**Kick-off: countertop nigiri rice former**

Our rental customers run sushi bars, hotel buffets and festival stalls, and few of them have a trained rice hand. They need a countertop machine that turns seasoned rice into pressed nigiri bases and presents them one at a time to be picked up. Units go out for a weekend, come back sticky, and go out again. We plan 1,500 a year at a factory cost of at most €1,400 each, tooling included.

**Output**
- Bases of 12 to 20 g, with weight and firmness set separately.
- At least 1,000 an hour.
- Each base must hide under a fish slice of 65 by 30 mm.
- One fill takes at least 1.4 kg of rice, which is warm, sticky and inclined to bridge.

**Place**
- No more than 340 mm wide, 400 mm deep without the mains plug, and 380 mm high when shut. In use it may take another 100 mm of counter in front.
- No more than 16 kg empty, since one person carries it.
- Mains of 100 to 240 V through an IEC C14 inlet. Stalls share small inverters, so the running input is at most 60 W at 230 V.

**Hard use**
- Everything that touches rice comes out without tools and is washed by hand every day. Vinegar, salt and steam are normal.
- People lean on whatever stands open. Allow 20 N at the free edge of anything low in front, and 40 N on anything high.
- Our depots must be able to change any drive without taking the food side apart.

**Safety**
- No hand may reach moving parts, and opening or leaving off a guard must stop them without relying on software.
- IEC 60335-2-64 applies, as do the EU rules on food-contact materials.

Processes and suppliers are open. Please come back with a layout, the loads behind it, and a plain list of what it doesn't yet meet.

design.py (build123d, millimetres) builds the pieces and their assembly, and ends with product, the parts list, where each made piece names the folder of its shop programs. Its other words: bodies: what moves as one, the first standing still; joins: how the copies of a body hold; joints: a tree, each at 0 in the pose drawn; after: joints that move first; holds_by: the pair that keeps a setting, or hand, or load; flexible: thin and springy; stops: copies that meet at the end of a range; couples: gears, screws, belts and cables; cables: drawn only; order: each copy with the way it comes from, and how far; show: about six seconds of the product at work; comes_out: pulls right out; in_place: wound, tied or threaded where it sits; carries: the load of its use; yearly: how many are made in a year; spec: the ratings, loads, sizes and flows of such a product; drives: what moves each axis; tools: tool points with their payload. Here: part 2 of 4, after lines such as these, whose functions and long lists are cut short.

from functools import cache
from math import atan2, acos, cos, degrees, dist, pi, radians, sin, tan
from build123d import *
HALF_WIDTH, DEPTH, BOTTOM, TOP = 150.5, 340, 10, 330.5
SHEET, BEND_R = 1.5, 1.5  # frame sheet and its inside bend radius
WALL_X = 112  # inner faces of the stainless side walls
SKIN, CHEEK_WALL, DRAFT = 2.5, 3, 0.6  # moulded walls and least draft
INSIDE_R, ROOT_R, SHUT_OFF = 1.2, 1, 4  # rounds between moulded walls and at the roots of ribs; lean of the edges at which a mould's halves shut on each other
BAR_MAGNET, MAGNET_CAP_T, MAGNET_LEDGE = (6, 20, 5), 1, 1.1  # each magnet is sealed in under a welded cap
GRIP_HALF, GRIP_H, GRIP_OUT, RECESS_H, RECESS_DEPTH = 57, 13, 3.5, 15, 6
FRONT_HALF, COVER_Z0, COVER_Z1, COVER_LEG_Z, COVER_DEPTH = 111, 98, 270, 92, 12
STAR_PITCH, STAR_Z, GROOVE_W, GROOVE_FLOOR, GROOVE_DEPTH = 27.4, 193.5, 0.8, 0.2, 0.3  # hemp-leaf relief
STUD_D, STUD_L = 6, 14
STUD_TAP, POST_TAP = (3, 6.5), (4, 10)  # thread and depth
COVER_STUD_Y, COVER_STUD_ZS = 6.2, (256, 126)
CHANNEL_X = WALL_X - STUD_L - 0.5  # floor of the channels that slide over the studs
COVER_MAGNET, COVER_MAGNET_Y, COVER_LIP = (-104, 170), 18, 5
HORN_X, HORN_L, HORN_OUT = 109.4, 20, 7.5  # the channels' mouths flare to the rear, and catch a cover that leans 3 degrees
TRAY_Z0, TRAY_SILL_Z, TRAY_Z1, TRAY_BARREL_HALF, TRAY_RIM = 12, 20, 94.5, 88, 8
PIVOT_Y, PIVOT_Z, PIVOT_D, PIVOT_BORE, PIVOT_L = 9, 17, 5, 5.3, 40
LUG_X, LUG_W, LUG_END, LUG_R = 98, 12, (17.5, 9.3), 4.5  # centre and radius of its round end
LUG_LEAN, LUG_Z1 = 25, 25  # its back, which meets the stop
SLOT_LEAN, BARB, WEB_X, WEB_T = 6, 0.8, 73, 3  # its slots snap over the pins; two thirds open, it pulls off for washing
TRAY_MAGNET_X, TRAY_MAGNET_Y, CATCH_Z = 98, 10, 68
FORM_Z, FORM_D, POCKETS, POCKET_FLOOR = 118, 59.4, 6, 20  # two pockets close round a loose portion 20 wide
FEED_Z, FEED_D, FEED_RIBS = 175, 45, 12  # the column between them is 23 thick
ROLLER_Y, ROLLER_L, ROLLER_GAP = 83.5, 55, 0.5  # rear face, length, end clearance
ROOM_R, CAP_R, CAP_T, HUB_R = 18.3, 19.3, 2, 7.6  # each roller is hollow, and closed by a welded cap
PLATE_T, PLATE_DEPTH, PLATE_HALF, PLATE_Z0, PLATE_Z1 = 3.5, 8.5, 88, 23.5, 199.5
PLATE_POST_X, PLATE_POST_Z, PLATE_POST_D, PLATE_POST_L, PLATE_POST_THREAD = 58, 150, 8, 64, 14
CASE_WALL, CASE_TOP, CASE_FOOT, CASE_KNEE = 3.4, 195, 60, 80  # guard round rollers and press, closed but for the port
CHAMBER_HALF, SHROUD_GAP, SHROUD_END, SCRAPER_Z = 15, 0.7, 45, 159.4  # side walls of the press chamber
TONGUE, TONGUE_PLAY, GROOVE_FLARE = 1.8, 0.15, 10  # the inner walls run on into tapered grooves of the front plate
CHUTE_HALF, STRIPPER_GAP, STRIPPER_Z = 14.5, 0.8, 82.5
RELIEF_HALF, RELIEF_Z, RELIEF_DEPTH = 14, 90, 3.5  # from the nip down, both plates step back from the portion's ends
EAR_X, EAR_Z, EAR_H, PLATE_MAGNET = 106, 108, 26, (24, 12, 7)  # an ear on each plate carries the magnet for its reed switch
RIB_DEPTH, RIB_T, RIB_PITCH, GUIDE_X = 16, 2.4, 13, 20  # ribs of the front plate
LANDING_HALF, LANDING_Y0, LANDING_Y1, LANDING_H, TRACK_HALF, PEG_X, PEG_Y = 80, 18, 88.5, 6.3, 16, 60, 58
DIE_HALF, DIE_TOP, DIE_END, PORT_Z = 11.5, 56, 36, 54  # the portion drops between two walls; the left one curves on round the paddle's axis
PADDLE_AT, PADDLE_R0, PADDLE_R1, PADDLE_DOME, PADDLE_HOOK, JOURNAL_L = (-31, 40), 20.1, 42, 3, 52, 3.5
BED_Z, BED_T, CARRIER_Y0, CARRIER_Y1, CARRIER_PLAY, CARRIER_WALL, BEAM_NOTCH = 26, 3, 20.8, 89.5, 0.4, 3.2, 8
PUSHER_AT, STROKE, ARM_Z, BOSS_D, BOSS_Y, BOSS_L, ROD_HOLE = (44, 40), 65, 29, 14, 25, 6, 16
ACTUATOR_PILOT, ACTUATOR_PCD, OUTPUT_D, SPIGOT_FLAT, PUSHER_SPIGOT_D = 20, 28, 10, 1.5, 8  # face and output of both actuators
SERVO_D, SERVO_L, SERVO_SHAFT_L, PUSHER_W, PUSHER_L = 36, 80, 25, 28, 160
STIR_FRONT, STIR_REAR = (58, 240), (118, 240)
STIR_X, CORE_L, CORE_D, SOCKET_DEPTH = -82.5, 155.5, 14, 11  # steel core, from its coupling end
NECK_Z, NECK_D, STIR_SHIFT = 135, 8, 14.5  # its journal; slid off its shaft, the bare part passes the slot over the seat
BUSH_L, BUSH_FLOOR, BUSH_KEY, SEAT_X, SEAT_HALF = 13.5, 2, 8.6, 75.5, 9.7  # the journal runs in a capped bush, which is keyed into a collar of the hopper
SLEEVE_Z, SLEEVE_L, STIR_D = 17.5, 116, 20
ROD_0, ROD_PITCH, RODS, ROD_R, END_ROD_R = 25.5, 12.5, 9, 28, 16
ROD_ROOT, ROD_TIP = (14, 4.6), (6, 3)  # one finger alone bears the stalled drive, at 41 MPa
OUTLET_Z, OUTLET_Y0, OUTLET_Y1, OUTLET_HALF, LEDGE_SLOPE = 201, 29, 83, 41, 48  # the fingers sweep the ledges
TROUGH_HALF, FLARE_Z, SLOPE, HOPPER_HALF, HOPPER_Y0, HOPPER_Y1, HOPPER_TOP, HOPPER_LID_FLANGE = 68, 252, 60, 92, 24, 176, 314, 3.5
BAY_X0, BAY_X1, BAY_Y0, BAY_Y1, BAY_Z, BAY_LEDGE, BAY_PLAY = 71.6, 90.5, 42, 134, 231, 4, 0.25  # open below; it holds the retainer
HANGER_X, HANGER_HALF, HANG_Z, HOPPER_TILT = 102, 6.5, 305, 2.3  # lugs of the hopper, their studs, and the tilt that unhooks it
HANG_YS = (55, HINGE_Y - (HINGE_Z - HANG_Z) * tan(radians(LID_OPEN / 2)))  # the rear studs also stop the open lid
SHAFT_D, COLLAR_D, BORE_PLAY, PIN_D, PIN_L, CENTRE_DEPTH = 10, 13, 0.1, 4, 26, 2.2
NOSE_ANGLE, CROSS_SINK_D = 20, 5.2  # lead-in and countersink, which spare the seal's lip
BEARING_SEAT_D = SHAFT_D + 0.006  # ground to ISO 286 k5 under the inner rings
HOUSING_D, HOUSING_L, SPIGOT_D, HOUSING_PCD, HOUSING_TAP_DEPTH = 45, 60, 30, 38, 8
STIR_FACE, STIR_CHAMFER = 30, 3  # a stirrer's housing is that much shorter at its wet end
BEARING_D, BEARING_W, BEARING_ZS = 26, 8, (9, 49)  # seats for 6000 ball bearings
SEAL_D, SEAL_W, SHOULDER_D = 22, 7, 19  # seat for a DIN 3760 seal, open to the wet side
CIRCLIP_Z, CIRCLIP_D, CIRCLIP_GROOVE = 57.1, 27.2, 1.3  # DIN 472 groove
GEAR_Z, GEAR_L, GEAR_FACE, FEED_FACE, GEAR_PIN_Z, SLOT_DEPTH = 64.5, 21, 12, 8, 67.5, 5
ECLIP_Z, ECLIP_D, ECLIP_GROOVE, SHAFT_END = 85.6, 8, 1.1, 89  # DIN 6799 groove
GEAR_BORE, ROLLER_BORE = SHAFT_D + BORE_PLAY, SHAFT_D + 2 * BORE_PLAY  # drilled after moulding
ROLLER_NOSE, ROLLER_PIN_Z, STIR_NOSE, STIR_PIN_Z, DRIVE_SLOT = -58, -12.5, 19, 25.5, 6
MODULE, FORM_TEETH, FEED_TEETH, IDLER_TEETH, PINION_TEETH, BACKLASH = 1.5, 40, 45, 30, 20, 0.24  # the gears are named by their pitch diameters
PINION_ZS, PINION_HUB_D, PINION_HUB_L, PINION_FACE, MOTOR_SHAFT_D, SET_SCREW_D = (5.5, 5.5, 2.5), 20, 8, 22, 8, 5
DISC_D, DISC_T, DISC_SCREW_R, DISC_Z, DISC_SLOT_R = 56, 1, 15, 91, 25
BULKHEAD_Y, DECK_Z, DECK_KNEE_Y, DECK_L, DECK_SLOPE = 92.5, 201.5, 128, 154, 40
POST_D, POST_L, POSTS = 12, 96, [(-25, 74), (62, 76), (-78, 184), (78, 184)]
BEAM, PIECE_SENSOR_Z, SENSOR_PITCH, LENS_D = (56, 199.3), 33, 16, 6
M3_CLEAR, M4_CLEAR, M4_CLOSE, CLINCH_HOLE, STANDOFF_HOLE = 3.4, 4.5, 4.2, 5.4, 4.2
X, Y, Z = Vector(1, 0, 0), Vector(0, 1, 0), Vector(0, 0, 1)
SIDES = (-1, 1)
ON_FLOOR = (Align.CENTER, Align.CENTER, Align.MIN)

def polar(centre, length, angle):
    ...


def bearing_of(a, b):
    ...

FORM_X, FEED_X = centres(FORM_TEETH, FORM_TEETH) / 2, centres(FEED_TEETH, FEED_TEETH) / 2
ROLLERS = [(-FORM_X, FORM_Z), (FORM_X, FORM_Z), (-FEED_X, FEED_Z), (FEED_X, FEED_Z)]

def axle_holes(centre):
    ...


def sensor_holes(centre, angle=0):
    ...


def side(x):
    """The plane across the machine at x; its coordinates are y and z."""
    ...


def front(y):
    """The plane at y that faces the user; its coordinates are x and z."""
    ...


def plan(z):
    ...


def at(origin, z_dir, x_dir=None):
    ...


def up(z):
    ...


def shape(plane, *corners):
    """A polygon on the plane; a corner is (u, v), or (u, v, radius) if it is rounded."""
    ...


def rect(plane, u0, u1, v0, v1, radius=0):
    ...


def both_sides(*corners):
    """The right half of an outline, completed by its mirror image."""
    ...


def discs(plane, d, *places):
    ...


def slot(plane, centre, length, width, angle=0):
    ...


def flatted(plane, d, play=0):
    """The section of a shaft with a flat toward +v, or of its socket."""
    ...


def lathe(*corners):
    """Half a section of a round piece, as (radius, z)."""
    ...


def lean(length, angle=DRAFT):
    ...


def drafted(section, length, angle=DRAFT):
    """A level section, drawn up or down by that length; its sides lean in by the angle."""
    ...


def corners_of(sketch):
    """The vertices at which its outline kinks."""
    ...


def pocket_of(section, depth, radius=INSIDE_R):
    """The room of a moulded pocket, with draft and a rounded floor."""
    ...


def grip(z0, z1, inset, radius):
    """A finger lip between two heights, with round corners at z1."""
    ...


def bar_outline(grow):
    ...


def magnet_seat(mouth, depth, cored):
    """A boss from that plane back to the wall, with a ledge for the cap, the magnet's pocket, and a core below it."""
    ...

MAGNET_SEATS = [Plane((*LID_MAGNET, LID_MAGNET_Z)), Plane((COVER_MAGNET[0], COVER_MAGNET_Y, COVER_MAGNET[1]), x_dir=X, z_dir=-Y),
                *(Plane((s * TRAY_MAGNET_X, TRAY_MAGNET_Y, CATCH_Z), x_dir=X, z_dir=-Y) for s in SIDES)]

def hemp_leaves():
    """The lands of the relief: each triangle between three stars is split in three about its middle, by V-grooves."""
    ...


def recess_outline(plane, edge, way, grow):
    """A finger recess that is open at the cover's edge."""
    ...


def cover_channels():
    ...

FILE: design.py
def cover_waist():
    """Between its channels the cover is only as deep as its finger recesses."""
    half, y0, y1 = CHANNEL_X - SKIN - 0.8, RECESS_DEPTH + SKIN, COVER_DEPTH + 1
    return extrude(shape(plan(0), *both_sides((half, y0), (half + lean(y1 - y0, SHUT_OFF), y1))), amount=TOP, mode=Mode.PRIVATE)


def make_front_cover():
    edges, inner, draft = ((COVER_Z1, -1), (COVER_Z0, 1)), CHANNEL_X - SKIN, lean(COVER_DEPTH, 1)
    face = rect(Plane.XY, -FRONT_HALF, FRONT_HALF, COVER_Z0 + draft, COVER_Z1 - draft)
    with BuildPart() as field:
        extrude(rect(front(GROOVE_DEPTH), -FRONT_HALF + 1, FRONT_HALF - 1, COVER_Z0 + 1, COVER_Z1 - 1), amount=GROOVE_DEPTH)
        for edge, way in edges:
            extrude(recess_outline(front(GROOVE_DEPTH), edge, way, 1), amount=GROOVE_DEPTH, mode=Mode.SUBTRACT)
    relief = [land for leaf in hemp_leaves() if (land := leaf & field.part)]
    with BuildSketch(front(GROOVE_DEPTH)) as border:
        add(face)
        add(rect(Plane.XY, -FRONT_HALF + 1.5, FRONT_HALF - 1.5, COVER_Z0 + 1.5, COVER_Z1 - 1.5), mode=Mode.SUBTRACT)
        for edge, way in edges:
            add(recess_outline(Plane.XY, edge, way, 1.8))
        add(face, mode=Mode.INTERSECT)
    with BuildPart() as room:
        top, outer = COVER_STUD_ZS[0] + STUD_D / 2 + SKIN, FRONT_HALF - SKIN
        outline = both_sides((inner, COVER_Z0 + SKIN, 2), (inner, top, 2), (outer, top, 2), (outer, COVER_Z1 - SKIN, 2))
        extrude(shape(front(COVER_DEPTH), *outline), amount=COVER_DEPTH - SKIN - GROOVE_DEPTH, taper=1)
        for edge, way in edges:
            extrude(recess_outline(front(0), edge, way, SKIN), amount=-COVER_DEPTH - 1, taper=5, mode=Mode.SUBTRACT)
            fillet([e for e in room.edges(Select.NEW) if e.bounding_box().size.Y > SKIN], 1.5)
        fillet(room.faces().sort_by(Axis.Y)[0].edges(), INSIDE_R)
    with BuildPart() as horns:
        for s in SIDES:
            extrude(rect(front(COVER_DEPTH), s * inner, s * HORN_X, COVER_Z0, COVER_Z0 + HORN_L + 1), amount=-HORN_OUT, taper=1)
        extrude(shape(side(0), (COVER_DEPTH, COVER_Z0 + HORN_L), (COVER_DEPTH, COVER_Z0), (COVER_DEPTH + HORN_OUT, COVER_Z0)), amount=FRONT_HALF, both=True, mode=Mode.INTERSECT)
    with BuildPart() as cover:
        extrude(shape(side(0), (GROOVE_DEPTH, COVER_Z0 + draft), (COVER_DEPTH, COVER_Z0), (COVER_DEPTH, COVER_Z1), (GROOVE_DEPTH, COVER_Z1 - draft)), amount=FRONT_HALF, both=True)
        add(room.part, mode=Mode.SUBTRACT)
        add(cover_waist(), mode=Mode.SUBTRACT)
        add(horns.part)
        add(cover_channels(), mode=Mode.SUBTRACT)
        for s in SIDES:
            extrude(shape(front(0), (s * FRONT_HALF, COVER_Z0 + 1), (s * FRONT_HALF, COVER_LEG_Z, 0.8), (s * (FRONT_HALF - 2), COVER_LEG_Z, 0.8), (s * (FRONT_HALF - SKIN), COVER_Z0 + 1)), amount=-SKIN)
        add(magnet_seat(MAGNET_SEATS[1], COVER_MAGNET_Y - COVER_DEPTH, False))
        for y, z0, z1 in ((RECESS_DEPTH + SKIN, COVER_Z1 - SKIN, COVER_Z1 + COVER_LIP), (TRAY_RIM + SKIN + 0.3, COVER_Z0 - COVER_LIP, COVER_Z0 + SKIN)):  # lips behind the gaps
            extrude(rect(front(y), -inner + 2, inner - 2, z0, z1, 1), amount=SKIN)
            fillet(cover.edges().sort_by_distance((0, y - SKIN, COVER_Z1 if z1 > COVER_Z1 else COVER_Z0))[0], ROOT_R)
        y, z = TRAY_RIM + SKIN + 0.3, COVER_Z0 - COVER_LIP  # the lower lip is ramped, to slide down the ribs of the roller plate
        extrude(shape(side(0), (y - 1.6, z), (y, z), (y, z + 4)), amount=inner, both=True, mode=Mode.SUBTRACT)
        extrude(border.sketch, amount=GROOVE_DEPTH, dir=-Y)
        for edge, way in edges:
            with BuildPart(mode=Mode.SUBTRACT) as recess:
                extrude(recess_outline(front(0), edge, way, 0), amount=-RECESS_DEPTH, taper=5)
                fillet(recess.faces().sort_by(Axis.Y)[-1].edges(), 2)
        add(relief)
    return cover.part


def pivot_slot(s, length=PIVOT_L + 2):
    """Open downward, past a barb that narrows it at the inner end."""
    pivot, r, down, x = (PIVOT_Y, PIVOT_Z), PIVOT_BORE / 2, SLOT_LEAN - 90, WALL_X - PIVOT_L - 1
    tip = PIVOT_D - BARB - r
    barb = [polar(polar(pivot, along, down), aside, SLOT_LEAN) for along, aside in ((1.1, r + 0.2), (2.2, tip), (2.6, tip), (5, r + 0.2))]
    with BuildPart() as way:
        extrude(slot(side(s * x), polar(pivot, 3, down), PIVOT_BORE + 6, PIVOT_BORE, down), amount=s * length)
        extrude(shape(side(s * x), *barb), amount=s * (WEB_X + WEB_T - x), mode=Mode.SUBTRACT)
    return way.part


def lug_mouths():
    with BuildPart() as mouths:
        r = PIVOT_BORE / 2
        for s in SIDES:
            extrude(shape(side(s * LUG_X), (PIVOT_Y, PIVOT_Z - r), (PIVOT_Y, PIVOT_Z + r), (-1, PIVOT_Z + r + 0.2), (-1, PIVOT_Z - r - 0.4)), amount=LUG_W / 2 + 0.5, both=True)
    return mouths.part


def lug(s):
    """It reaches round the back of the pin, down to a round end."""
    (y, z), x0, x1 = LUG_END, s * LUG_X - LUG_W / 2, s * LUG_X + LUG_W / 2
    heel, bottom = polar(LUG_END, LUG_R, LUG_LEAN), z - LUG_R + 0.2
    with BuildPart() as flanks:
        extrude(rect(front(TRAY_RIM), x0, x1, PIVOT_Z, LUG_Z1 + 1), amount=-16, taper=1)
        extrude(rect(front(y), x0, x1, bottom, PIVOT_Z + 1, (2, 2, 0, 0)), amount=y - PIVOT_Y, both=True, taper=1)
    with BuildPart() as arm:
        with BuildSketch(side(s * LUG_X)):
            with Locations(LUG_END):
                Circle(LUG_R)
            Polygon(heel, (heel[0] - lean(LUG_Z1 - heel[1], LUG_LEAN), LUG_Z1 - 0.2), (TRAY_RIM, LUG_Z1), (TRAY_RIM, PIVOT_Z), (PIVOT_Y + 1.5, PIVOT_Z), (PIVOT_Y + 1.5, PIVOT_Z - 2.5),
                    (y - LUG_R, z + 3), (y - LUG_R, z), align=None)
        extrude(amount=LUG_W, both=True)
        add(flanks.part, mode=Mode.INTERSECT)
        extrude(rect(front(y + LUG_R), s * (LUG_X - LUG_W / 2 + SKIN), s * LUG_X, bottom + SKIN, LUG_Z1 - SKIN, 1), amount=2 * LUG_R - SKIN, taper=1, mode=Mode.SUBTRACT)
        extrude(rect(front(TRAY_RIM), x0, x1, TRAY_SILL_Z + 1, LUG_Z1), amount=TRAY_RIM - 2, taper=-1)
    return arm.part


def make_tray():
    edge, neck, sill, barrel = FRONT_HALF, FRONT_HALF - 4, TRAY_SILL_Z, TRAY_BARREL_HALF
    notch = [(edge, 43), (edge - 1.5, 44.5), (edge - 1.5, 54.5), (edge, 56)]
    outline = both_sides((barrel, TRAY_Z0), (barrel, sill), (edge, sill), *notch, (edge, 78.5), (neck, 82), (neck, TRAY_Z1, 4))
    pocket = both_sides((neck, sill + SKIN, 2), (neck, 76.5, 2), (neck - SKIN, 80, 2), (neck - SKIN, TRAY_Z1 - SKIN, 2))
    with BuildPart() as tray:
        extrude(shape(front(TRAY_RIM), *outline), amount=TRAY_RIM, taper=1)
        extrude(rect(front(TRAY_RIM), -barrel, barrel, TRAY_Z0, sill + SKIN - 0.2), amount=TRAY_RIM - PIVOT_Y - 5, taper=1)
        fillet(tray.faces().sort_by(Axis.Y)[0].edges().sort_by(Axis.Z)[0], 5)
        add(grip(TRAY_Z1 - lean(TRAY_RIM, 1), TRAY_Z1 - GRIP_H + 1, 0, 4))
        add(pocket_of(shape(front(TRAY_RIM), *pocket), TRAY_RIM - SKIN), mode=Mode.SUBTRACT)
        add(pocket_of(rect(front(SKIN + INSIDE_R), -GRIP_HALF + SKIN, GRIP_HALF - SKIN, TRAY_Z1 - GRIP_H + 1 + SKIN, TRAY_Z1 - SKIN - 0.4, 1.5), GRIP_OUT + INSIDE_R), mode=Mode.SUBTRACT)
        for x0, x1 in ((-WEB_X, WEB_X), *((s * (WEB_X + WEB_T), s * (barrel - WEB_T)) for s in SIDES)):  # cored between the webs that the pins run in
            with BuildPart(mode=Mode.SUBTRACT) as hollow:
                extrude(rect(front(PIVOT_Y + 5), x0, x1, TRAY_Z0 + SKIN, sill - 0.2), amount=PIVOT_Y + 5 - 3.2, taper=1)
                fillet(hollow.faces().sort_by(Axis.Y)[0].edges().filter_by(Axis.X), INSIDE_R)
        for s in SIDES:
            add(lug(s))
            leaf = [(WEB_X - 2, TRAY_Z0 - 1), (WEB_X, TRAY_Z0 - 1), (WEB_X, PIVOT_Z - 1.1), (WEB_X + WEB_T + 1, PIVOT_Z - 1.1), (WEB_X + WEB_T + 1, sill - 0.4), (WEB_X - 2, sill - 0.4)]
            extrude(shape(front(PIVOT_Y + 5), *[(s * x, z) for x, z in leaf]), amount=5, mode=Mode.SUBTRACT)  # frees the leaf that carries the barb
        for mouth in MAGNET_SEATS[2:]:  # for the magnets that hold it shut
            with BuildPart() as seat:
                add(magnet_seat(mouth, TRAY_MAGNET_Y - 2, True))
                extrude(rect(mouth.offset(TRAY_MAGNET_Y - SKIN), *bar_outline(MAGNET_LEDGE + SKIN + 0.5), 4), amount=1)
                fillet(seat.edges(Select.NEW).filter_by_position(Axis.Y, SKIN - 0.1, SKIN + 0.1), ROOT_R)
        add(lug_mouths(), mode=Mode.SUBTRACT)
        add([pivot_slot(s) for s in SIDES], mode=Mode.SUBTRACT)
    return tray.part


# ---- Hopper, stirrers, rollers and plates: all come out without tools
FLARE_X = TROUGH_HALF + lean(FLARE_Z - OUTLET_Z, 1)


def flare(x, under=0):
    """The height of the hopper's flaring side, or of a face so far under it."""
    return FLARE_Z + lean(x - FLARE_X, SLOPE) - under / cos(radians(SLOPE))


@cache
def hopper_body(wall):
    """The room for the rice, grown by the wall."""
    z0, z1, floor_r, fall = OUTLET_Z - 10, HOPPER_TOP + (not wall), ROD_R + 3 + wall, 4
    foot, lowest, lip = polar(STIR_REAR, floor_r, SLOPE - 90), polar(STIR_REAR, floor_r, fall - 90), OUTLET_Y1 + wall
    crook, nose = (lip + 0.3, lowest[1] - lean(lowest[0] - lip, fall)), polar(lowest, lean(floor_r, (SLOPE - fall) / 2), fall)
    back = (HOPPER_Y1 + wall - 0.7, foot[1] + lean(HOPPER_Y1 + wall - 0.7 - foot[0], SLOPE))
    along = shape(side(0), (OUTLET_Y0 + 2 - wall, z0), (lip - 0.3, z0), (*crook, 6 - wall), (*nose, floor_r), (*back, 8 + wall), (HOPPER_Y1 + wall, z1),
                  (HOPPER_Y0 - wall, z1), (HOPPER_Y0 + 2 - wall, OUTLET_Z + 14, 10 + wall))
    sill = OUTLET_HALF + wall / sin(radians(LEDGE_SLOPE)) + lean(z0 - OUTLET_Z, 90 - LEDGE_SLOPE)
    side_x = FLARE_X + wall - 0.4
    across = shape(front(0), *both_sides((sill, z0), (side_x, z0 + lean(side_x - sill, LEDGE_SLOPE), 6 + wall), (FLARE_X + wall, flare(FLARE_X + wall, wall), 9 - wall),
                                         (HOPPER_HALF + wall, flare(HOPPER_HALF + wall, wall), 8 + wall), (HOPPER_HALF + wall + 0.3, z1)))
    with BuildPart() as body:
        extrude(along, amount=WALL_X, both=True)
        extrude(across, amount=-DEPTH, mode=Mode.INTERSECT)
        corners = [e for e in body.edges() if abs(e.center().X) > 30 and z0 + 0.5 < e.center().Z < z1 - 0.5 and any(
            abs(f.normal_at(e @ 0.5).X) < 1e-3 for f in body.faces() if any(e.is_same(o) for o in f.edges()))]
        fillet(corners, 3 + wall)
        split(bisect_by=plan(OUTLET_Z - (not wall)))
    return body.part


def journal_holes(s):
    """On the left they pass the couplings; on the right they are the seats, and run on through the bay."""
    with BuildPart() as holes:
        extrude(discs(side(s * TROUGH_HALF), CORE_D + 0.5 - s * 0.1, STIR_FRONT, STIR_REAR), amount=s * (HOPPER_HALF + SKIN - TROUGH_HALF))
    return holes.part


def bay_drain():
    return extrude(rect(plan(BAY_Z), BAY_X0, BAY_X1, BAY_Y0 + BAY_LEDGE, BAY_Y1 - BAY_LEDGE, 2), amount=-SKIN, taper=1, mode=Mode.PRIVATE)


def seat_outline(plane, centre, grow=0):
    """The notch by which the retainer drops over a bush's collar."""
    (y, z), half = centre, SEAT_HALF + grow
    return shape(plane, (y - half - lean(20), BAY_Z - SKIN), (y + half + lean(20), BAY_Z - SKIN), (y + half, z + BUSH_KEY + grow, 5 + grow), (y - half, z + BUSH_KEY + grow, 5 + grow))


def under_seat(y, z):
    """The room under a collar, whose wall leans the other way; the mould's halves shut on its three open sides."""
    with BuildPart(mode=Mode.PRIVATE) as room:
        for x0, taper, mode in ((BAY_X0 - 0.3, 1, Mode.ADD), (BAY_X0 - 3, SHUT_OFF, Mode.INTERSECT)):
            extrude(rect(plan(BAY_Z - SKIN), x0, SEAT_X + 2, y - SEAT_HALF - 1.5, y + SEAT_HALF + 1.5, 0.5), amount=z - BAY_Z + SKIN, taper=taper, mode=mode)
    return room.part


def hangers(s):
    """The front lug is a hook, open to the rear, which holds the hopper down against the stirrers' torque; the rear one drops over its stud."""
    (y0, y1), r, top, root, pad = HANG_YS, STUD_D / 2 + 0.2, HANG_Z + STUD_D / 2, side(s * (HOPPER_HALF + 1.5)), side(s * (HOPPER_HALF + SKIN))
    with BuildPart() as lugs:
        extrude(rect(root, y0 - HANGER_HALF, y0 + HANGER_HALF, HANG_Z - HANGER_HALF, HANG_Z + HANGER_HALF, 3), amount=s * (HANGER_X - HOPPER_HALF - 1.5), taper=1)
        extrude(rect(root, y1 - HANGER_HALF, y1 + HANGER_HALF, HANG_Z, HANG_Z + HANGER_HALF, (1, 1, 3, 3)), amount=s * (HANGER_X - HOPPER_HALF - 1.5), taper=1)
        extrude(rect(pad, y0 - r, y0 + HANGER_HALF + 1, HANG_Z - r - 0.3, top, (2.5, 0, 0, 2.5)), amount=s * STUD_L, taper=-0.5, mode=Mode.SUBTRACT)
        extrude(rect(pad, y1 - r, y1 + r, HANG_Z - 1, top, (0, 0, 2.5, 2.5)), amount=s * STUD_L, taper=-0.5, mode=Mode.SUBTRACT)
        extrude(discs(root, 3, *[(y, HANG_Z) for y in HANG_YS]), amount=s * (WALL_X - STUD_L - 0.4 - HOPPER_HALF - 1.5), taper=3)  # pips, which centre it between the studs' ends
    return lugs.part


def make_hopper():
    height, r = flare(BAY_X1 + SKIN) - BAY_Z + SKIN, NECK_D / 2 + 0.2
    with BuildPart() as hopper:
        add(hopper_body(SKIN))
        extrude(rect(plan(BAY_Z - SKIN), TROUGH_HALF - 4, BAY_X1 + SKIN, BAY_Y0 - SKIN, BAY_Y1 + SKIN, (0, 3 + SKIN, 3 + SKIN, 0)), amount=height, taper=-DRAFT)
        add([hangers(s) for s in SIDES])
        add(hopper_body(0), mode=Mode.SUBTRACT)
        extrude(rect(plan(BAY_Z), BAY_X0, BAY_X1, BAY_Y0, BAY_Y1, (2, 0.6, 0.6, 2)), amount=height, taper=-DRAFT, mode=Mode.SUBTRACT)
        add(bay_drain(), mode=Mode.SUBTRACT)
        for y, z in (STIR_FRONT, STIR_REAR):  # a slot over each seat, too narrow for the bush, takes its key
            add(under_seat(y, z), mode=Mode.SUBTRACT)
            with BuildPart():
                extrude(discs(side(BAY_X0 - 1), 2 * SEAT_HALF, (y, z)), amount=SEAT_X + 2 - BAY_X0)
                back = SEAT_X - lean(z - BAY_Z, 1)
                extrude(shape(front(0), (BAY_X0 - 1, BAY_Z - SKIN), (back, BAY_Z - SKIN), (SEAT_X, z), (back, z + BUSH_KEY), (BAY_X0 - 1, z + BUSH_KEY)), amount=-DEPTH, mode=Mode.INTERSECT)
            extrude(shape(side(TROUGH_HALF - 1), (y - r, z), (y + r, z), (y + r + lean(25), z + 25), (y - r - lean(25), z + 25)), amount=SEAT_X + 2 - TROUGH_HALF, mode=Mode.SUBTRACT)
        add([journal_holes(s) for s in SIDES], mode=Mode.SUBTRACT)
    return hopper.part


def make_hopper_lid():
    """Of clarified PP. It lies on the brim, and its rim leads the condensate back."""
    half, rim, over = HOPPER_HALF + 0.3, plan(HOPPER_TOP), HOPPER_LID_FLANGE
    with BuildPart() as lid:
        extrude(rect(rim, -half - over, half + over, HOPPER_Y0 - over, HOPPER_Y1 + over, 3 + over), amount=2, taper=3)
        extrude(rect(rim, 0.5 - half, half - 0.5, HOPPER_Y0 + 0.5, HOPPER_Y1 - 0.5, 4), amount=-6, taper=3)
        extrude(rect(plan(HOPPER_TOP - 6), 2 - half, half - 2, HOPPER_Y0 + 2, HOPPER_Y1 - 2, 2.5), amount=6, taper=2, mode=Mode.SUBTRACT)
        extrude(rect(plan(HOPPER_TOP + 2), -25, 25, HANG_YS[0] + 10, HANG_YS[0] + 12, 0.8), amount=9, taper=1)  # finger grip
    return lid.part


def retainer_body(wall):
    x0, x1, y0, y1 = BAY_X0 + BAY_PLAY + wall, BAY_X1 - BAY_PLAY, BAY_Y0 + BAY_PLAY + wall, BAY_Y1 - BAY_PLAY - wall
    with BuildPart() as body:
        extrude(rect(side(x1), y0, y1, BAY_Z + wall, flare(x1) - 2 - wall), amount=x0 - x1, taper=1)
        extrude(shape(front(0), (x0, BAY_Z), (x1, BAY_Z), (x1, flare(x1, wall)), (x0, flare(x0, wall))), amount=-DEPTH, mode=Mode.INTERSECT)
        extrude(rect(plan(BAY_Z), x0, x1 + 9, y0 - 0.1, y1 + 0.1, 3 - wall), amount=TOP, mode=Mode.INTERSECT)
        for centre in (STIR_FRONT, STIR_REAR):
            extrude(seat_outline(side(SEAT_X + BAY_PLAY + wall), centre, BAY_PLAY + wall), amount=BAY_X0 - SEAT_X - 3, taper=-1, mode=Mode.SUBTRACT)
    return body.part


def make_retainer():
    """A wedge, open at the back, that drops into the hopper's bay over the collars: it closes the flare and the slots, and keeps bushes and stirrers home."""
    y, r = (BAY_Y0 + BAY_Y1) / 2, NECK_D / 2 - 0.1
    with BuildPart() as tongues:
        for centre, z in (STIR_FRONT, STIR_REAR):
            extrude(rect(side(BAY_X0 + 1), centre - r, centre + r, z + BUSH_KEY + 2 * BAY_PLAY, flare(BAY_X0 + 1)), amount=FLARE_X - BAY_X0 - 1, taper=1)
        extrude(shape(front(0), (FLARE_X, BAY_Z), (BAY_X1, BAY_Z), (BAY_X1, flare(BAY_X1)), (FLARE_X, FLARE_Z)), amount=-DEPTH, mode=Mode.INTERSECT)
    with BuildPart() as retainer:
        add(retainer_body(0))
        add(tongues.part)
        extrude(rect(side(BAY_X1 - 2), y - 1, y + 1, FLARE_Z + 18, FLARE_Z + 32, 0.8), amount=FLARE_X - BAY_X1 + 2, taper=0.5)  # finger grip
        add(retainer_body(2), mode=Mode.SUBTRACT)
    return retainer.part


def pin_slot(plane, grow=0):
    """Round a shaft's cross pin."""
    with BuildSketch(plane) as sketch:
        SlotOverall(PIN_L + 2 + 2 * grow, PIN_D + BORE_PLAY + 2 * grow)
    return sketch.sketch


def make_stirrer_core():
    """Along z from the socket, which slides over the shaft and its cross pin. It is knurled under the sleeve."""
    r, bore, neck = CORE_D / 2, ROLLER_BORE / 2, NECK_D / 2
    with BuildPart() as core:
        revolve(lathe((0, SOCKET_DEPTH), (bore, SOCKET_DEPTH), (bore, 0.5), (bore + 0.5, 0), (r - 0.5, 0), (r, 0.5), (r, NECK_Z), (neck, NECK_Z, 0.4),
                      (neck, CORE_L - 0.5), (neck - 0.5, CORE_L), (0, CORE_L)), Axis.Z)
        Box(PIN_L, PIN_D + 2 * BORE_PLAY, DRIVE_SLOT, align=ON_FLOOR, mode=Mode.SUBTRACT)
    return core.part

def make_stirrer_bush():
    """Along z from its mouth, with the key toward +y. It is the wearing part, and its cap keeps what wears off out of the bay."""
    r, bore, key, depth = CORE_D / 2 + 0.15, NECK_D / 2 + BORE_PLAY, NECK_D / 2 + 0.1, BUSH_L - BUSH_FLOOR
    with BuildSketch() as section:
        Circle(r)
        add(rect(Plane.XY, -key, key, 0, BUSH_KEY, (0, 0, 1, 1)))
    with BuildPart() as bush:
        add(drafted(section.sketch, BUSH_L, 0.5))
        chamfer(bush.faces().sort_by(Axis.Z)[-1].edges(), 0.4)
        revolve(lathe((0, 0), (bore + 0.6, 0), (bore + lean(depth, 0.5), 0.5), (bore, depth), (0, depth)), Axis.Z, mode=Mode.SUBTRACT)
    return bush.part


def finger(reach):
    """Along z; it is deep in the way it moves, and thin across it."""
    with BuildPart() as blade:
        for z, (deep, thin) in ((CORE_D / 2 - 1, ROD_ROOT), (reach, ROD_TIP)):
            with BuildSketch(plan(z)):
                Ellipse(deep / 2, thin / 2)
        loft(ruled=True)
        fillet(blade.faces().sort_by(Axis.Z)[-1].edges(), 0.6)
    return blade.part


def make_stirrer():
    """A sleeve with pairs of fingers, moulded over the core."""
    r, z0, z1 = STIR_D / 2, SLEEVE_Z, SLEEVE_Z + SLEEVE_L
    long, short = finger(ROD_R), finger(END_ROD_R)
    with BuildPart() as stirrer:
        revolve(lathe((0, z0), (r - 2, z0), (r, z0 + 2), (r, z1 - 2), (r - 2, z1), (0, z1)), Axis.Z)
        for k in range(RODS):
            out, ahead = (Y, X) if k % 2 else (X, Y)
            with Locations(*[at((0, 0, ROD_0 + k * ROD_PITCH), s * out, ahead) for s in SIDES]):
                add(short if k in (0, RODS - 1) else long)
        Cylinder(CORE_D / 2, CORE_L, align=ON_FLOOR, mode=Mode.SUBTRACT)
    return stirrer.part


def roller_room():
    """The hollow of a roller with the recess for its cap, round the tube for the shaft, the bar over the pin slot and six ribs."""
    with BuildPart() as room:
        with Locations((0, 0, SKIN)):
            Cone(ROOM_R - lean(ROLLER_L - SKIN), ROOM_R, ROLLER_L - SKIN, align=ON_FLOOR)
        extrude(discs(plan(ROLLER_L), 2 * CAP_R, (0, 0)), amount=-CAP_T)
        Cone(HUB_R, HUB_R - lean(ROLLER_L, 0.5), ROLLER_L, align=ON_FLOOR, mode=Mode.SUBTRACT)
        extrude(rect(Plane.XY, -FORM_D / 2, FORM_D / 2, -PIN_D / 2 - 3, PIN_D / 2 + 3), amount=DRIVE_SLOT + SKIN, taper=1, mode=Mode.SUBTRACT)
        for a in (30, 90, 150):
            with BuildSketch():
                Rectangle(FORM_D, 1.9, rotation=a)
            extrude(amount=ROLLER_L - 10, taper=0.5, mode=Mode.SUBTRACT)
    return room.part


def make_roller_cap():
    with BuildPart() as cap:  # welded at rim and tube by shear joints, drawn as fused
        with BuildSketch():
            Circle(CAP_R)
            Circle(HUB_R - lean(ROLLER_L - CAP_T, 0.5), mode=Mode.SUBTRACT)
        extrude(amount=CAP_T)
    return cap.part


def roller_slot():
    return extrude(pin_slot(Plane.XY, 0.05), amount=DRIVE_SLOT, taper=0.5, mode=Mode.PRIVATE)


def roller_bore():
    with BuildPart() as bore:
        Cylinder(ROLLER_BORE / 2, ROLLER_L, align=ON_FLOOR)
        Cone(SHAFT_D / 2 + 0.9, SHAFT_D / 2, 0.9, align=ON_FLOOR)
        add(roller_slot())
    return bore.part


def make_feed_roller():
    """Along z from the rear face."""
    drum = FEED_D / 2 - 1.5
    with BuildPart() as roller:
        for z, less in ((0, lean(ROLLER_L)), (ROLLER_L, 0)):
            with BuildSketch(plan(z)):
                Circle(drum - less)
                with PolarLocations(FEED_D / 2 - less, FEED_RIBS):
                    Polygon((0, less / 2 - 0.6), (0, 0.6 - less / 2), (-2.2, 2 - less), (-2.2, less - 2), align=None)
        loft(ruled=True)
        add(roller_room(), mode=Mode.SUBTRACT)
        add(roller_bore(), mode=Mode.SUBTRACT)
    return roller.part


def make_forming_roller():
    """Six pockets, each half a portion of rice, that grow shallower toward their open ends."""
    with BuildPart() as pocket:
        loft([shape(plan(z), *[(POCKET_FLOOR + rise + u, v, r) for u, v, r in ((0, -9.8, 5), (11, -16.6, 0), (11, 16.6, 0), (0, 9.8, 5))])
              for z, rise in ((-0.5, 1.4), (9, 0.15), (ROLLER_L / 2, 0), (ROLLER_L - 9, 0.15), (ROLLER_L + 0.5, 1.4))])
    with BuildPart() as roller:
        Cylinder(FORM_D / 2, ROLLER_L, align=ON_FLOOR)
        with PolarLocations(0, POCKETS):
            add(pocket.part, mode=Mode.SUBTRACT)
        add(roller_room(), mode=Mode.SUBTRACT)
        add(roller_bore(), mode=Mode.SUBTRACT)
    return roller.part


PLATE_POSTS = [(s * PLATE_POST_X, PLATE_POST_Z) for s in SIDES]
PLATE_SPAN, EAR_MAGNET = ROLLER_L + 2 * ROLLER_GAP, (EAR_X - PLATE_MAGNET[1] / 2, EAR_Z)


def plate_outline(plane, inset):
    with BuildSketch(plane) as sketch:
        add(shape(Plane.XY, *both_sides((CASE_FOOT, PLATE_Z0, 10), (PLATE_HALF, CASE_KNEE, 15), (PLATE_HALF, PLATE_Z1, 4))))
        offset(amount=-inset)
    return sketch.sketch


def relief(grow):
    """The channel that deepens from the nip down, or the plate's back over it."""
    half, floor = RELIEF_HALF + lean(grow, 30), RELIEF_DEPTH + grow
    with BuildPart() as channel:
        extrude(shape(Plane.YZ, (PORT_Z - 1, grow), (FORM_Z, grow), (RELIEF_Z, floor), (PORT_Z - 1, floor)), amount=half, both=True)
        extrude(shape(Plane.XZ, *both_sides((half, grow), (half - lean(RELIEF_DEPTH, 30), floor))), amount=-FORM_Z, mode=Mode.INTERSECT)
    return channel.part


def rim_gaps():
    """The rim stops behind the ear, and at the port."""
    with BuildPart() as gaps:
        for edges in ((PLATE_HALF - SKIN - 1, EAR_X + 1, EAR_Z - EAR_H / 2, EAR_Z + EAR_H / 2), (-RELIEF_HALF - PLATE_T, RELIEF_HALF + PLATE_T, PLATE_Z0 - 1, PORT_Z)):
            extrude(rect(plan(PLATE_T), *edges), amount=PLATE_DEPTH - PLATE_T, taper=-SHUT_OFF)
    return gaps.part


def roller_plate(port_half):
    """The rice slides on z = 0; y is the height. The carrier runs through the port at the foot."""
    with BuildPart() as plate:
        extrude(plate_outline(plan(PLATE_DEPTH), 0), amount=-PLATE_DEPTH, taper=1)
        extrude(plate_outline(plan(PLATE_DEPTH), SKIN), amount=PLATE_T - PLATE_DEPTH, taper=1, mode=Mode.SUBTRACT)
        extrude(rect(plan(PLATE_T), PLATE_HALF - SKIN, EAR_X, EAR_Z - EAR_H / 2, EAR_Z + EAR_H / 2, (0, 3, 3, 0)), amount=-PLATE_T, taper=1)
        extrude(discs(Plane.XY, M3_CLEAR, *sensor_holes(EAR_MAGNET, 90)), amount=PLATE_T, mode=Mode.SUBTRACT)
        add(relief(PLATE_T))
        add(relief(0), mode=Mode.SUBTRACT)
        add(rim_gaps(), mode=Mode.SUBTRACT)
        extrude(rect(plan(PLATE_T), -port_half, port_half, PLATE_Z0 - 1, PORT_Z), amount=-PLATE_T, taper=-DRAFT, mode=Mode.SUBTRACT)
    return plate.part


def shroud(s):
    """Its scraper strips the feed roller and refuses a forming roller in that place; it covers more than one pocket, so that no rice escapes sideways."""
    centre, r, x0, x1 = (s * FORM_X, FORM_Z), FORM_D / 2 + SHROUD_GAP, s * CHAMBER_HALF, s * (CHAMBER_HALF + CASE_WALL)
    with BuildSketch() as section:
        with Locations(centre):
            Circle(r + CASE_WALL)
        add(shape(Plane.XY, (x0, FORM_Z), centre, polar(centre, 2 * r, 90 - s * (90 - SHROUD_END)), (x0, FEED_Z)), mode=Mode.INTERSECT)
        add(shape(Plane.XY, (x0, FORM_Z), (x1, FORM_Z), (x1, SCRAPER_Z - 1.8), (x1 - s * 1.8, SCRAPER_Z), (x0, SCRAPER_Z)))
        with Locations(centre):
            Circle(r, mode=Mode.SUBTRACT)
    return section.sketch


def inner_walls(flip):
    """Both shrouds, the strippers that knock the portion out of its pockets, and the die. The paddle swings under the left stripper."""
    pivot, die, chute = (flip * PADDLE_AT[0], PADDLE_AT[1]), [(DIE_HALF, PLATE_Z0 + 0.2), (DIE_HALF, DIE_TOP)], [(CHUTE_HALF, STRIPPER_Z), (CHUTE_HALF, FORM_Z)]
    with BuildSketch() as strippers:
        for s, face in ((flip, die + chute), (-flip, chute)):
            add(shape(Plane.XY, *[(s * x, z) for x, z in face], *[(s * (x + CASE_WALL), z) for x, z in reversed(face)]))
        add(discs(Plane.XY, FORM_D + 2 * STRIPPER_GAP, *ROLLERS[:2]), mode=Mode.SUBTRACT)
    with BuildSketch() as curved:
        with Locations(pivot):
            Circle(-PADDLE_AT[0] - DIE_HALF)
            Circle(-PADDLE_AT[0] - DIE_HALF - CASE_WALL, mode=Mode.SUBTRACT)
        add(shape(Plane.XY, pivot, (0, pivot[1]), polar(pivot, PADDLE_R1, 90 - flip * (90 - DIE_END))), mode=Mode.INTERSECT)
        add(rect(Plane.XY, -flip * DIE_HALF, -flip * (DIE_HALF + CASE_WALL), PLATE_Z0 + 0.2, pivot[1]))
    return [face for sketch in (shroud(-1), shroud(1), strippers.sketch, curved.sketch) for face in sketch.faces()]


def guard_wall():
    """The right wall and floor of the case, with the link that ties the shroud to it."""
    centre = ROLLERS[1]
    with BuildSketch() as guard:
        add(plate_outline(Plane.XY, 0.3))
        add(plate_outline(Plane.XY, 0.3 + CASE_WALL), mode=Mode.SUBTRACT)
        add(rect(Plane.XY, DIE_HALF + 1, PLATE_HALF, PLATE_Z0, CASE_TOP), mode=Mode.INTERSECT)
    neck, angle = dist(centre, PLATE_POSTS[1]) - FORM_D / 2 - SHROUD_GAP - 1, bearing_of(centre, PLATE_POSTS[1])
    with BuildSketch() as link:
        with Locations(polar(polar(PLATE_POSTS[1], -neck / 2, angle), 0.8, angle + 90)):  # it fills the narrowest part of the cleft behind the shroud
            Rectangle(neck, CASE_WALL + 1.2, rotation=angle)
        add(rect(Plane.XY, PLATE_POST_X - 2, PLATE_HALF - 1, PLATE_POST_Z - CASE_WALL / 2, PLATE_POST_Z + CASE_WALL / 2))
    with BuildPart() as wall:
        add([drafted(face, -PLATE_SPAN) for sketch in (guard, link) for face in sketch.faces()])
    return wall.part


REAR_PLATE_HOLES = [(-x, z) for x, z in (PADDLE_AT, PUSHER_AT)]


def make_rear_plate():
    """It faces the other way, so that its x runs to the left."""
    span, bore, wall = PLATE_SPAN, PLATE_POST_D / 2 + 0.3, guard_wall()
    with BuildPart() as plate:
        add(roller_plate(DIE_HALF - 0.1))
        add(wall)
        mirror(wall, about=Plane.YZ)
        for face in inner_walls(-1):
            add([drafted(face, -span - TONGUE), drafted(face, RELIEF_DEPTH, -DRAFT)])
        for ribs in ((-1, 1, PORT_Z + 1, PLATE_Z1 - 1), (1 - PLATE_HALF, PLATE_HALF - 1, PLATE_POST_Z - 1, PLATE_POST_Z + 1)):  # they bear on the bulkhead, behind the chamber
            extrude(rect(plan(PLATE_T), *ribs), amount=PLATE_DEPTH - PLATE_T, taper=1)
        for x, y in PLATE_POSTS:  # spacers that set the rollers' end clearance
            with Locations((x, y, -span)):
                Cone(bore + 2.2, bore + 2.2 + lean(span), span + 1, align=ON_FLOOR)
            with Locations((x, y, PLATE_T)):
                Cone(bore + 2.8, bore + 2.7, PLATE_DEPTH - PLATE_T, align=ON_FLOOR)
            with Locations((x, y, -span)):
                Cone(bore, bore + lean(span + PLATE_DEPTH, 0.5), span + PLATE_DEPTH, align=ON_FLOOR, mode=Mode.SUBTRACT)
        for d, places in ((PIN_L + 2, ROLLERS), (ROD_HOLE, REAR_PLATE_HOLES)):
            extrude(discs(Plane.XY, d, *places), amount=PLATE_DEPTH, mode=Mode.SUBTRACT)
    return plate.part


FRONT_PLATE_HOLES = [(5.7, PLATE_POSTS), (ROD_HOLE, [PUSHER_AT]), (2 * HUB_R - 0.2, [PADDLE_AT])]


def make_front_plate():
    """Its ribs are deepest over the chamber and low round the nuts; the two long upright ones also guide the cover's lip past the nuts."""
    t, low, reach, field = RIB_T / 2, PLATE_DEPTH - 0.5, PLATE_POST_X - 7.5, 2 * RIB_PITCH
    with BuildPart() as ribs:
        for k in range(-2, 3):
            y, half = PLATE_POST_Z + k * RIB_PITCH, PLATE_HALF - 1.5 if k else reach
            extrude(rect(plan(PLATE_T), -half, half, y - t, y + t), amount=RIB_DEPTH - PLATE_T, taper=1)
        for s in SIDES:
            for x, y0, y1 in ((GUIDE_X, PORT_Z + 1, PLATE_Z1 - 1.5), *((x, PLATE_POST_Z - field, PLATE_POST_Z + field) for x in (reach, 2 * PLATE_POST_X - reach))):
                extrude(rect(plan(PLATE_T), s * x - t, s * x + t, y0, y1), amount=RIB_DEPTH - PLATE_T, taper=1)
        extrude(shape(Plane.XZ, *both_sides((PLATE_HALF, 0), (PLATE_HALF, low), (reach - 6, low), (GUIDE_X + 6, RIB_DEPTH))), amount=-PLATE_Z1, mode=Mode.INTERSECT)
        extrude(shape(Plane.YZ, (PORT_Z, 0), (PLATE_Z1, 0), (PLATE_Z1, low - 0.5), (PLATE_Z1 - 20, RIB_DEPTH), (COVER_Z0 - COVER_LIP, RIB_DEPTH), (PORT_Z + 5, low), (PORT_Z, low)),
                amount=PLATE_HALF, both=True, mode=Mode.INTERSECT)
    with BuildSketch() as grooves:
        add(inner_walls(1))
        offset(amount=TONGUE_PLAY + lean(TONGUE, GROOVE_FLARE) - lean(PLATE_SPAN + TONGUE))
    with BuildPart() as plate:
        add(roller_plate(DIE_HALF + lean(PLATE_SPAN)))
        add(ribs.part)
        add([drafted(face, TONGUE + 0.2, GROOVE_FLARE) for face in grooves.faces()], mode=Mode.SUBTRACT)
        for d, places in FRONT_PLATE_HOLES:
            extrude(discs(Plane.XY, d, *places), amount=PLATE_T, mode=Mode.SUBTRACT)
    return plate.part


def make_press_paddle():
    """Along z from the rear face, with its hollow punch along +x. It is hooked, to reach over the die's wall, and its hub runs on into the front plate."""
    middle, origin, bore = ROLLER_L / 2, (0, 0), OUTPUT_D / 2 + BORE_PLAY
    socket = ROLLER_Y - BULKHEAD_Y - SHEET + SERVO_SHAFT_L + 0.5
    heel, back, hook = polar(origin, PADDLE_R1, 36), polar(origin, PADDLE_R0 + 8, 90), polar(origin, PADDLE_R0, PADDLE_HOOK)
    with BuildSketch() as arm:
        with BuildLine():
            ThreePointArc((PADDLE_R0 + 1, 0), ((PADDLE_R0 + PADDLE_R1) / 2, PADDLE_DOME), (PADDLE_R1 - 1, 0))
            Line((PADDLE_R1 - 1, 0), (PADDLE_R1, 0))
            CenterArc(origin, PADDLE_R1, 0, 36)
            Polyline(heel, back, (-HUB_R / 2, 0), origin, hook)
            CenterArc(origin, PADDLE_R0, 0, PADDLE_HOOK)
            Line((PADDLE_R0, 0), (PADDLE_R0 + 1, 0))
        make_face()
    with BuildSketch() as room:
        add(arm.sketch)
        offset(amount=-SKIN, kind=Kind.INTERSECTION)
        Circle(HUB_R, mode=Mode.SUBTRACT)
        fillet(room.vertices().sort_by_distance((*hook, 0))[0], SKIN + INSIDE_R)
        fillet(corners_of(room.sketch_local), INSIDE_R)
    with BuildSketch(plan(middle)) as section:
        add(arm.sketch)
        Circle(HUB_R)
        fillet([v for v in corners_of(section.sketch_local) if v.Y > PADDLE_R0], SKIN + INSIDE_R)
        fillet([v for v in corners_of(section.sketch_local) if v.Y > PADDLE_DOME], INSIDE_R)
    with BuildPart() as paddle:
        for s in SIDES:
            add(drafted(section.sketch, s * middle))
            with BuildPart(mode=Mode.SUBTRACT) as pocket:
                add(drafted(room.sketch.moved(up(middle + s * SKIN / 2)), s * middle, -0.5))
                fillet(pocket.faces().sort_by(Axis.Z)[0 if s > 0 else -1].edges(), ROOT_R)
        end, root = ROLLER_L + JOURNAL_L, HUB_R - lean(middle)
        tip = root - lean(JOURNAL_L)
        revolve(lathe((0, ROLLER_L), (root, ROLLER_L), (tip, end - 0.8), (tip - 0.8, end), (0, end)), Axis.Z)
        extrude(flatted(plan(socket), OUTPUT_D, BORE_PLAY / 2), amount=-socket, taper=-0.5, mode=Mode.SUBTRACT)
        Cone(bore + 0.8, bore - SPIGOT_FLAT, SPIGOT_FLAT + 0.8, align=ON_FLOOR, mode=Mode.SUBTRACT)
        extrude(discs(plan(end), OUTPUT_D, origin), amount=socket + SKIN - end, taper=0.5, mode=Mode.SUBTRACT)
    return paddle.part


def under_arm():
    """The carrier's arm passes over the front plate's rim."""
    z0, x0, y0, y1 = BED_Z - BED_T, DIE_HALF + 0.6, CARRIER_Y0 - 1, CARRIER_Y0 + CARRIER_WALL + 1
    with BuildPart() as room:
        extrude(rect(plan(z0), x0 - 1, PLATE_HALF, y0, y1), amount=ARM_Z - z0, taper=SHUT_OFF)
        extrude(shape(front(y0), (x0, z0), (PLATE_HALF, z0), (PLATE_HALF, ARM_Z), (x0 + lean(ARM_Z - z0, 30), ARM_Z)), amount=y0 - y1, mode=Mode.INTERSECT)
    return room.part


def make_carrier():
    """A drawer without sides, the floor of the die. Its front wall shuts the port while the rollers and the paddle work; its rear wall pushes the piece out, and then shuts the port."""
    z0, z1, x, z = BED_Z - BED_T, PORT_Z - CARRIER_PLAY, *PUSHER_AT
    rear, y0, y1 = DIE_HALF - CARRIER_PLAY, CARRIER_Y0 + CARRIER_WALL, CARRIER_Y1 - CARRIER_WALL
    with BuildPart() as arm:
        extrude(rect(plan(z0), rear - 1, x + z - ARM_Z, CARRIER_Y0, y0 + lean(BED_T)), amount=2 * z - ARM_Z - z0, taper=DRAFT)
        fillet(arm.edges().filter_by(Axis.Y).sort_by_distance((2 * x, y0, z1))[0], 9)
        add(under_arm(), mode=Mode.SUBTRACT)
    with BuildPart() as carrier:
        extrude(shape(plan(z0), *both_sides((rear + lean(CARRIER_Y1 - CARRIER_Y0), CARRIER_Y0), (rear, CARRIER_Y1))), amount=z1 - z0, taper=DRAFT)
        extrude(shape(side(0), (y0, BED_Z, 2), (y1, BED_Z, 2), (y1 + lean(z1 - BED_Z), z1 - 4), (y1 + CARRIER_WALL / 2, z1), (y0 - lean(z1 - BED_Z), z1)), amount=DIE_HALF + 1, both=True, mode=Mode.SUBTRACT)
        notch, low = BEAM_NOTCH / 2, PIECE_SENSOR_Z - BEAM_NOTCH / 2  # the piece sensor looks through it
        extrude(shape(front(y1 - 1), *both_sides((notch, low, notch - 0.5), (notch + lean(z1 - low, 1), z1))), amount=-CARRIER_WALL - 2, mode=Mode.SUBTRACT)
        add(arm.part)
        for y, way in ((BOSS_Y, 1), (BOSS_Y - BOSS_L, -1)):
            extrude(discs(front(y), BOSS_D, PUSHER_AT), amount=way * BOSS_L / 2, taper=-3)
        extrude(flatted(Plane((x, BOSS_Y, z), x_dir=X, z_dir=-Y), PUSHER_SPIGOT_D, BORE_PLAY), amount=BOSS_L, taper=0.5, mode=Mode.SUBTRACT)
    return carrier.part


def make_landing_plate():
    """A plate on a skirt, with a track for the carrier between two shallow dishes for crumbs; two pegs locate it in the base."""
    with BuildPart() as plate:
        extrude(rect(Plane.XY, -LANDING_HALF, LANDING_HALF, LANDING_Y0, LANDING_Y1, 8), amount=LANDING_H, taper=1.5)
        fillet(plate.faces().sort_by(Axis.Z)[-1].edges(), 2)
        for x0, x1 in ((-5, 5), *((s * 7.5, s * (LANDING_HALF - 3)) for s in SIDES)):  # two ribs stay under the die
            extrude(rect(Plane.XY, x0, x1, LANDING_Y0 + 3, LANDING_Y1 - 3, 4), amount=LANDING_H - 3.5, taper=1.5, mode=Mode.SUBTRACT)
        for s in SIDES:
            extrude(rect(plan(LANDING_H), s * TRACK_HALF, s * (LANDING_HALF - 6), LANDING_Y0 + 5, LANDING_Y1 - 5, 5), amount=-0.8, taper=50, mode=Mode.SUBTRACT)
        with Locations(*[(s * PEG_X, PEG_Y, -SHEET) for s in SIDES]):
            Cone(1.8, 2.2, LANDING_H - 1.5, align=ON_FLOOR)
    return plate.part


# ---- Drive
def teeth_outline(plane, teeth, first, backlash):
    """Involute teeth of 20 degrees with round roots, one of them centred on the angle first."""
    pitch_r = MODULE * teeth / 2
    base_r, radii = pitch_r * cos(radians(20)), (pitch_r - 0.9 * MODULE, pitch_r, pitch_r + MODULE)

    def involute(r):
        roll = acos(min(base_r / r, 1))
        return tan(roll) - roll

    halves = [degrees((pi * MODULE / 2 - backlash) / (2 * pitch_r) + involute(pitch_r) - involute(r)) for r in radii]
    with BuildSketch(plane) as sketch:
        with BuildLine():
            for k in range(teeth):
                a = first + k * 360 / teeth
                rising, falling = [[polar((0, 0), r, a + s * h) for r, h in zip(radii, halves)] for s in SIDES]
                ThreePointArc(*rising)
                Line(rising[2], falling[2])
                ThreePointArc(*falling)
                ThreePointArc(falling[0], polar((0, 0), pitch_r - 1.25 * MODULE, a + 180 / teeth), polar((0, 0), radii[0], a + 360 / teeth - halves[0]))
        make_face()
    return sketch.sketch


def gear_web_z(teeth):
    """The feed gears lie ahead of the others, since they overlap the forming gears."""
    return FEED_FACE / 2 if teeth == FEED_TEETH else GEAR_L - GEAR_FACE / 2


def gear_slot():
    return extrude(pin_slot(Plane.XY, 0.03), amount=SLOT_DEPTH, taper=0.5, mode=Mode.PRIVATE)


def gear(teeth):
    """A moulded spur gear. Its teeth stand a quarter pitch off the pin slot, so that two alike mesh with their slots in line."""
    web_z, rim, hub = gear_web_z(teeth), MODULE * teeth / 2 - 5, SHAFT_D / 2 + 2.8
    half = min(web_z, GEAR_L - web_z)
    with BuildPart() as wheel:
        extrude(teeth_outline(plan(web_z), teeth, 90 / teeth, BACKLASH / 2), amount=half, both=True)
        for s in SIDES:
            revolve(lathe((0, web_z + s * 1.4), (rim, web_z + s * 1.4, 0.8), (rim + 0.2, web_z + s * (half + 0.4)), (0, web_z + s * (half + 0.4))), Axis.Z, mode=Mode.SUBTRACT)
        extrude(discs(plan(web_z), 2 * hub, (0, 0)), amount=GEAR_L - web_z, taper=DRAFT)
        extrude(discs(plan(web_z), 2 * hub, (0, 0)), amount=-web_z, taper=DRAFT)
        extrude(pin_slot(plan(web_z), 2.2), amount=-web_z, taper=DRAFT)
        extrude(pin_slot(plan(web_z), 2.2), amount=max(SLOT_DEPTH + 2.5 - web_z, 1), taper=DRAFT)
        add(gear_slot(), mode=Mode.SUBTRACT)
        if web_z > SLOT_DEPTH + 3:
            for s in SIDES:  # the box over the slot is cored from behind
                extrude(rect(plan(web_z + 1.4), s * (hub + 0.3), s * (PIN_L / 2 + 1), -PIN_D / 2, PIN_D / 2, 1.5), amount=SLOT_DEPTH + 1 - web_z, taper=0.5, mode=Mode.SUBTRACT)
        Cylinder(GEAR_BORE / 2, GEAR_L, align=ON_FLOOR, mode=Mode.SUBTRACT)
        Cone(SHAFT_D / 2 + 0.6, SHAFT_D / 2, 0.6, align=ON_FLOOR, mode=Mode.SUBTRACT)
    return wheel.part


DISC_SCREWS = [(0, s * DISC_SCREW_R) for s in SIDES]


def make_gear_60():
    web_z, top = gear_web_z(FORM_TEETH), DISC_Z - GEAR_Z
    with BuildPart() as wheel:
        add(gear(FORM_TEETH))
        extrude(discs(plan(web_z), 6.4, *DISC_SCREWS), amount=top - web_z, taper=1)  # bosses for the index disc
        extrude(discs(plan(top), 2.35, *DISC_SCREWS), amount=web_z - top, taper=0.5, mode=Mode.SUBTRACT)
    return wheel.part


def make_gear_68():
    return gear(FEED_TEETH)


def make_gear_45():
    return gear(IDLER_TEETH)


def make_pinion():
    r, tip, end = MOTOR_SHAFT_D / 2, MODULE * (PINION_TEETH / 2 + 1), PINION_HUB_L + PINION_FACE
    with BuildPart() as pinion:
        extrude(teeth_outline(plan(PINION_HUB_L), PINION_TEETH, 0, BACKLASH / 2), amount=PINION_FACE)
        Cylinder(PINION_HUB_D / 2, PINION_HUB_L, align=ON_FLOOR)
        revolve(lathe((r + 0.4, 0), (PINION_HUB_D / 2 - 0.5, 0), (PINION_HUB_D / 2, 0.5), (PINION_HUB_D / 2, PINION_HUB_L), (tip + 0.1, PINION_HUB_L), (tip + 0.1, end - 0.6), (tip - 0.5, end), (r, end), (r, 0.4)), Axis.Z, mode=Mode.INTERSECT)
        extrude(discs(Plane.YZ, SET_SCREW_D, (0, PINION_HUB_L / 2)), amount=PINION_HUB_D, mode=Mode.SUBTRACT)  # M5 set screw on the motor's flat, with threadlocker
    return pinion.part


def tapped(d, depth):
    """A blind tapped hole from z = 0 inward, with the tap drill's point below it."""
    core, drilled = {3: 1.25, 4: 1.65}[d], depth + d / 2 + 1
    with BuildPart() as hole:
        revolve(lathe((0, 0), (d / 2, 0), (d / 2, depth), (core, depth), (core, drilled), (0, drilled + core * tan(radians(31)))), Axis.Z)
    return hole.part


HOUSING_HOLES = [polar((0, 0), HOUSING_PCD / 2, a) for a in (90, 210, 330)]


def housing(face):
    """The seal goes in from the wet face, with its lip toward it, and the bearings from the rear. The rollers' housings lie between bulkhead
    and tie plate, with spigot and tapped holes at both ends; the stirrers' are short and hang by the rear."""
    r, spigot, seat, seal, end, shoulder = HOUSING_D / 2, SPIGOT_D / 2, BEARING_D / 2, SEAL_D / 2, HOUSING_L, face + BEARING_ZS[0]
    step = [(spigot - 0.4, 0), (spigot, 0.4), (spigot, SHEET), (r - 0.5, SHEET), (r, SHEET + 0.5)]
    nose = [(r - STIR_CHAMFER, face), (r, face + STIR_CHAMFER)] if face else step
    with BuildPart() as body:
        revolve(lathe((seal + 0.4, face), *nose, *[(x, end - z) for x, z in reversed(step)], (seat + 0.5, end), (seat, end - 0.5),
                      (seat, CIRCLIP_Z + CIRCLIP_GROOVE), (CIRCLIP_D / 2, CIRCLIP_Z + CIRCLIP_GROOVE), (CIRCLIP_D / 2, CIRCLIP_Z), (seat, CIRCLIP_Z),
                      (seat, shoulder), (seal, shoulder), (seal, shoulder - 0.5), (SHOULDER_D / 2, shoulder - 0.5), (SHOULDER_D / 2, face + SEAL_W), (seal, face + SEAL_W), (seal, face + 1)), Axis.Z)
        with Locations(*[at((*p, z), way) for p in HOUSING_HOLES for z, way in ((SHEET, Z), (end - SHEET, -Z)) if z > face]):
            add(tapped(3, HOUSING_TAP_DEPTH), mode=Mode.SUBTRACT)
    return body.part


def make_housing():
    return housing(0)


def make_stirrer_housing():
    return housing(STIR_FACE)


def shaft(face, nose, pin_z):
    r, collar, centre, z0, z1 = SHAFT_D / 2, COLLAR_D / 2, lean(CENTRE_DEPTH, 30), face + BEARING_ZS[0] + BEARING_W, BEARING_ZS[1]
    seat = BEARING_SEAT_D / 2
    with BuildPart() as spindle:
        revolve(lathe((0, nose + CENTRE_DEPTH), (centre, nose), (r - 1, nose), (r, nose + lean(1, 90 - NOSE_ANGLE)), (r, z0 - BEARING_W - 0.5), (seat, z0 - BEARING_W), (seat, z0), (collar, z0),
                      (collar, z1), (seat, z1), (seat, z1 + BEARING_W), (r, z1 + BEARING_W + 0.5), (r, ECLIP_Z), (ECLIP_D / 2, ECLIP_Z),
                      (ECLIP_D / 2, ECLIP_Z + ECLIP_GROOVE), (r, ECLIP_Z + ECLIP_GROOVE), (r, SHAFT_END - 0.6), (r - 0.6, SHAFT_END), (centre, SHAFT_END), (0, SHAFT_END - CENTRE_DEPTH)), Axis.Z)
        extrude(discs(Plane.YZ, PIN_D, (0, pin_z), (0, GEAR_PIN_Z)), amount=SHAFT_D, both=True, mode=Mode.SUBTRACT)
        with Locations(*[at((s * (r + 1), 0, pin_z), -s * X) for s in SIDES]):
            Cone(CROSS_SINK_D / 2 + 1, 1, CROSS_SINK_D / 2, align=ON_FLOOR, mode=Mode.SUBTRACT)
    return spindle.part


def make_roller_shaft():
    return shaft(0, ROLLER_NOSE, ROLLER_PIN_Z)


def make_stirrer_shaft():
    return shaft(STIR_FACE, STIR_NOSE, STIR_PIN_Z)


def pillar(d, length, thread, depth, both_ends=False):
    r = d / 2
    with BuildPart() as bar:
        revolve(lathe((0, 0), (r - 0.3, 0), (r, 0.3), (r, length - 0.5), (r - 0.5, length), (0, length)), Axis.Z)
        with Locations(*[Location(), at((0, 0, length), -Z)][:1 + both_ends]):
            add(tapped(thread, depth), mode=Mode.SUBTRACT)
    return bar.part


def make_stud():
    return pillar(STUD_D, STUD_L, *STUD_TAP)


def make_tray_pin():
    return pillar(PIVOT_D, PIVOT_L, *STUD_TAP)


def make_spacer_post():
    return pillar(POST_D, POST_L, *POST_TAP, both_ends=True)


def make_plate_post():
    r, end = PLATE_POST_D / 2, PLATE_POST_L + PLATE_POST_THREAD
    with BuildPart() as post:  # M5 at the tip, for the knurled nut
        revolve(lathe((0, 0), (r - 0.3, 0), (r, 0.3), (r, PLATE_POST_L - 0.8), (r - 0.8, PLATE_POST_L), (2.5, PLATE_POST_L), (2.5, end - 0.6), (1.9, end), (0, end)), Axis.Z)
        add(tapped(*POST_TAP), mode=Mode.SUBTRACT)
    return post.part


AXLE_HOLES = [(u, -v) for u, v in axle_holes((0, 0))]
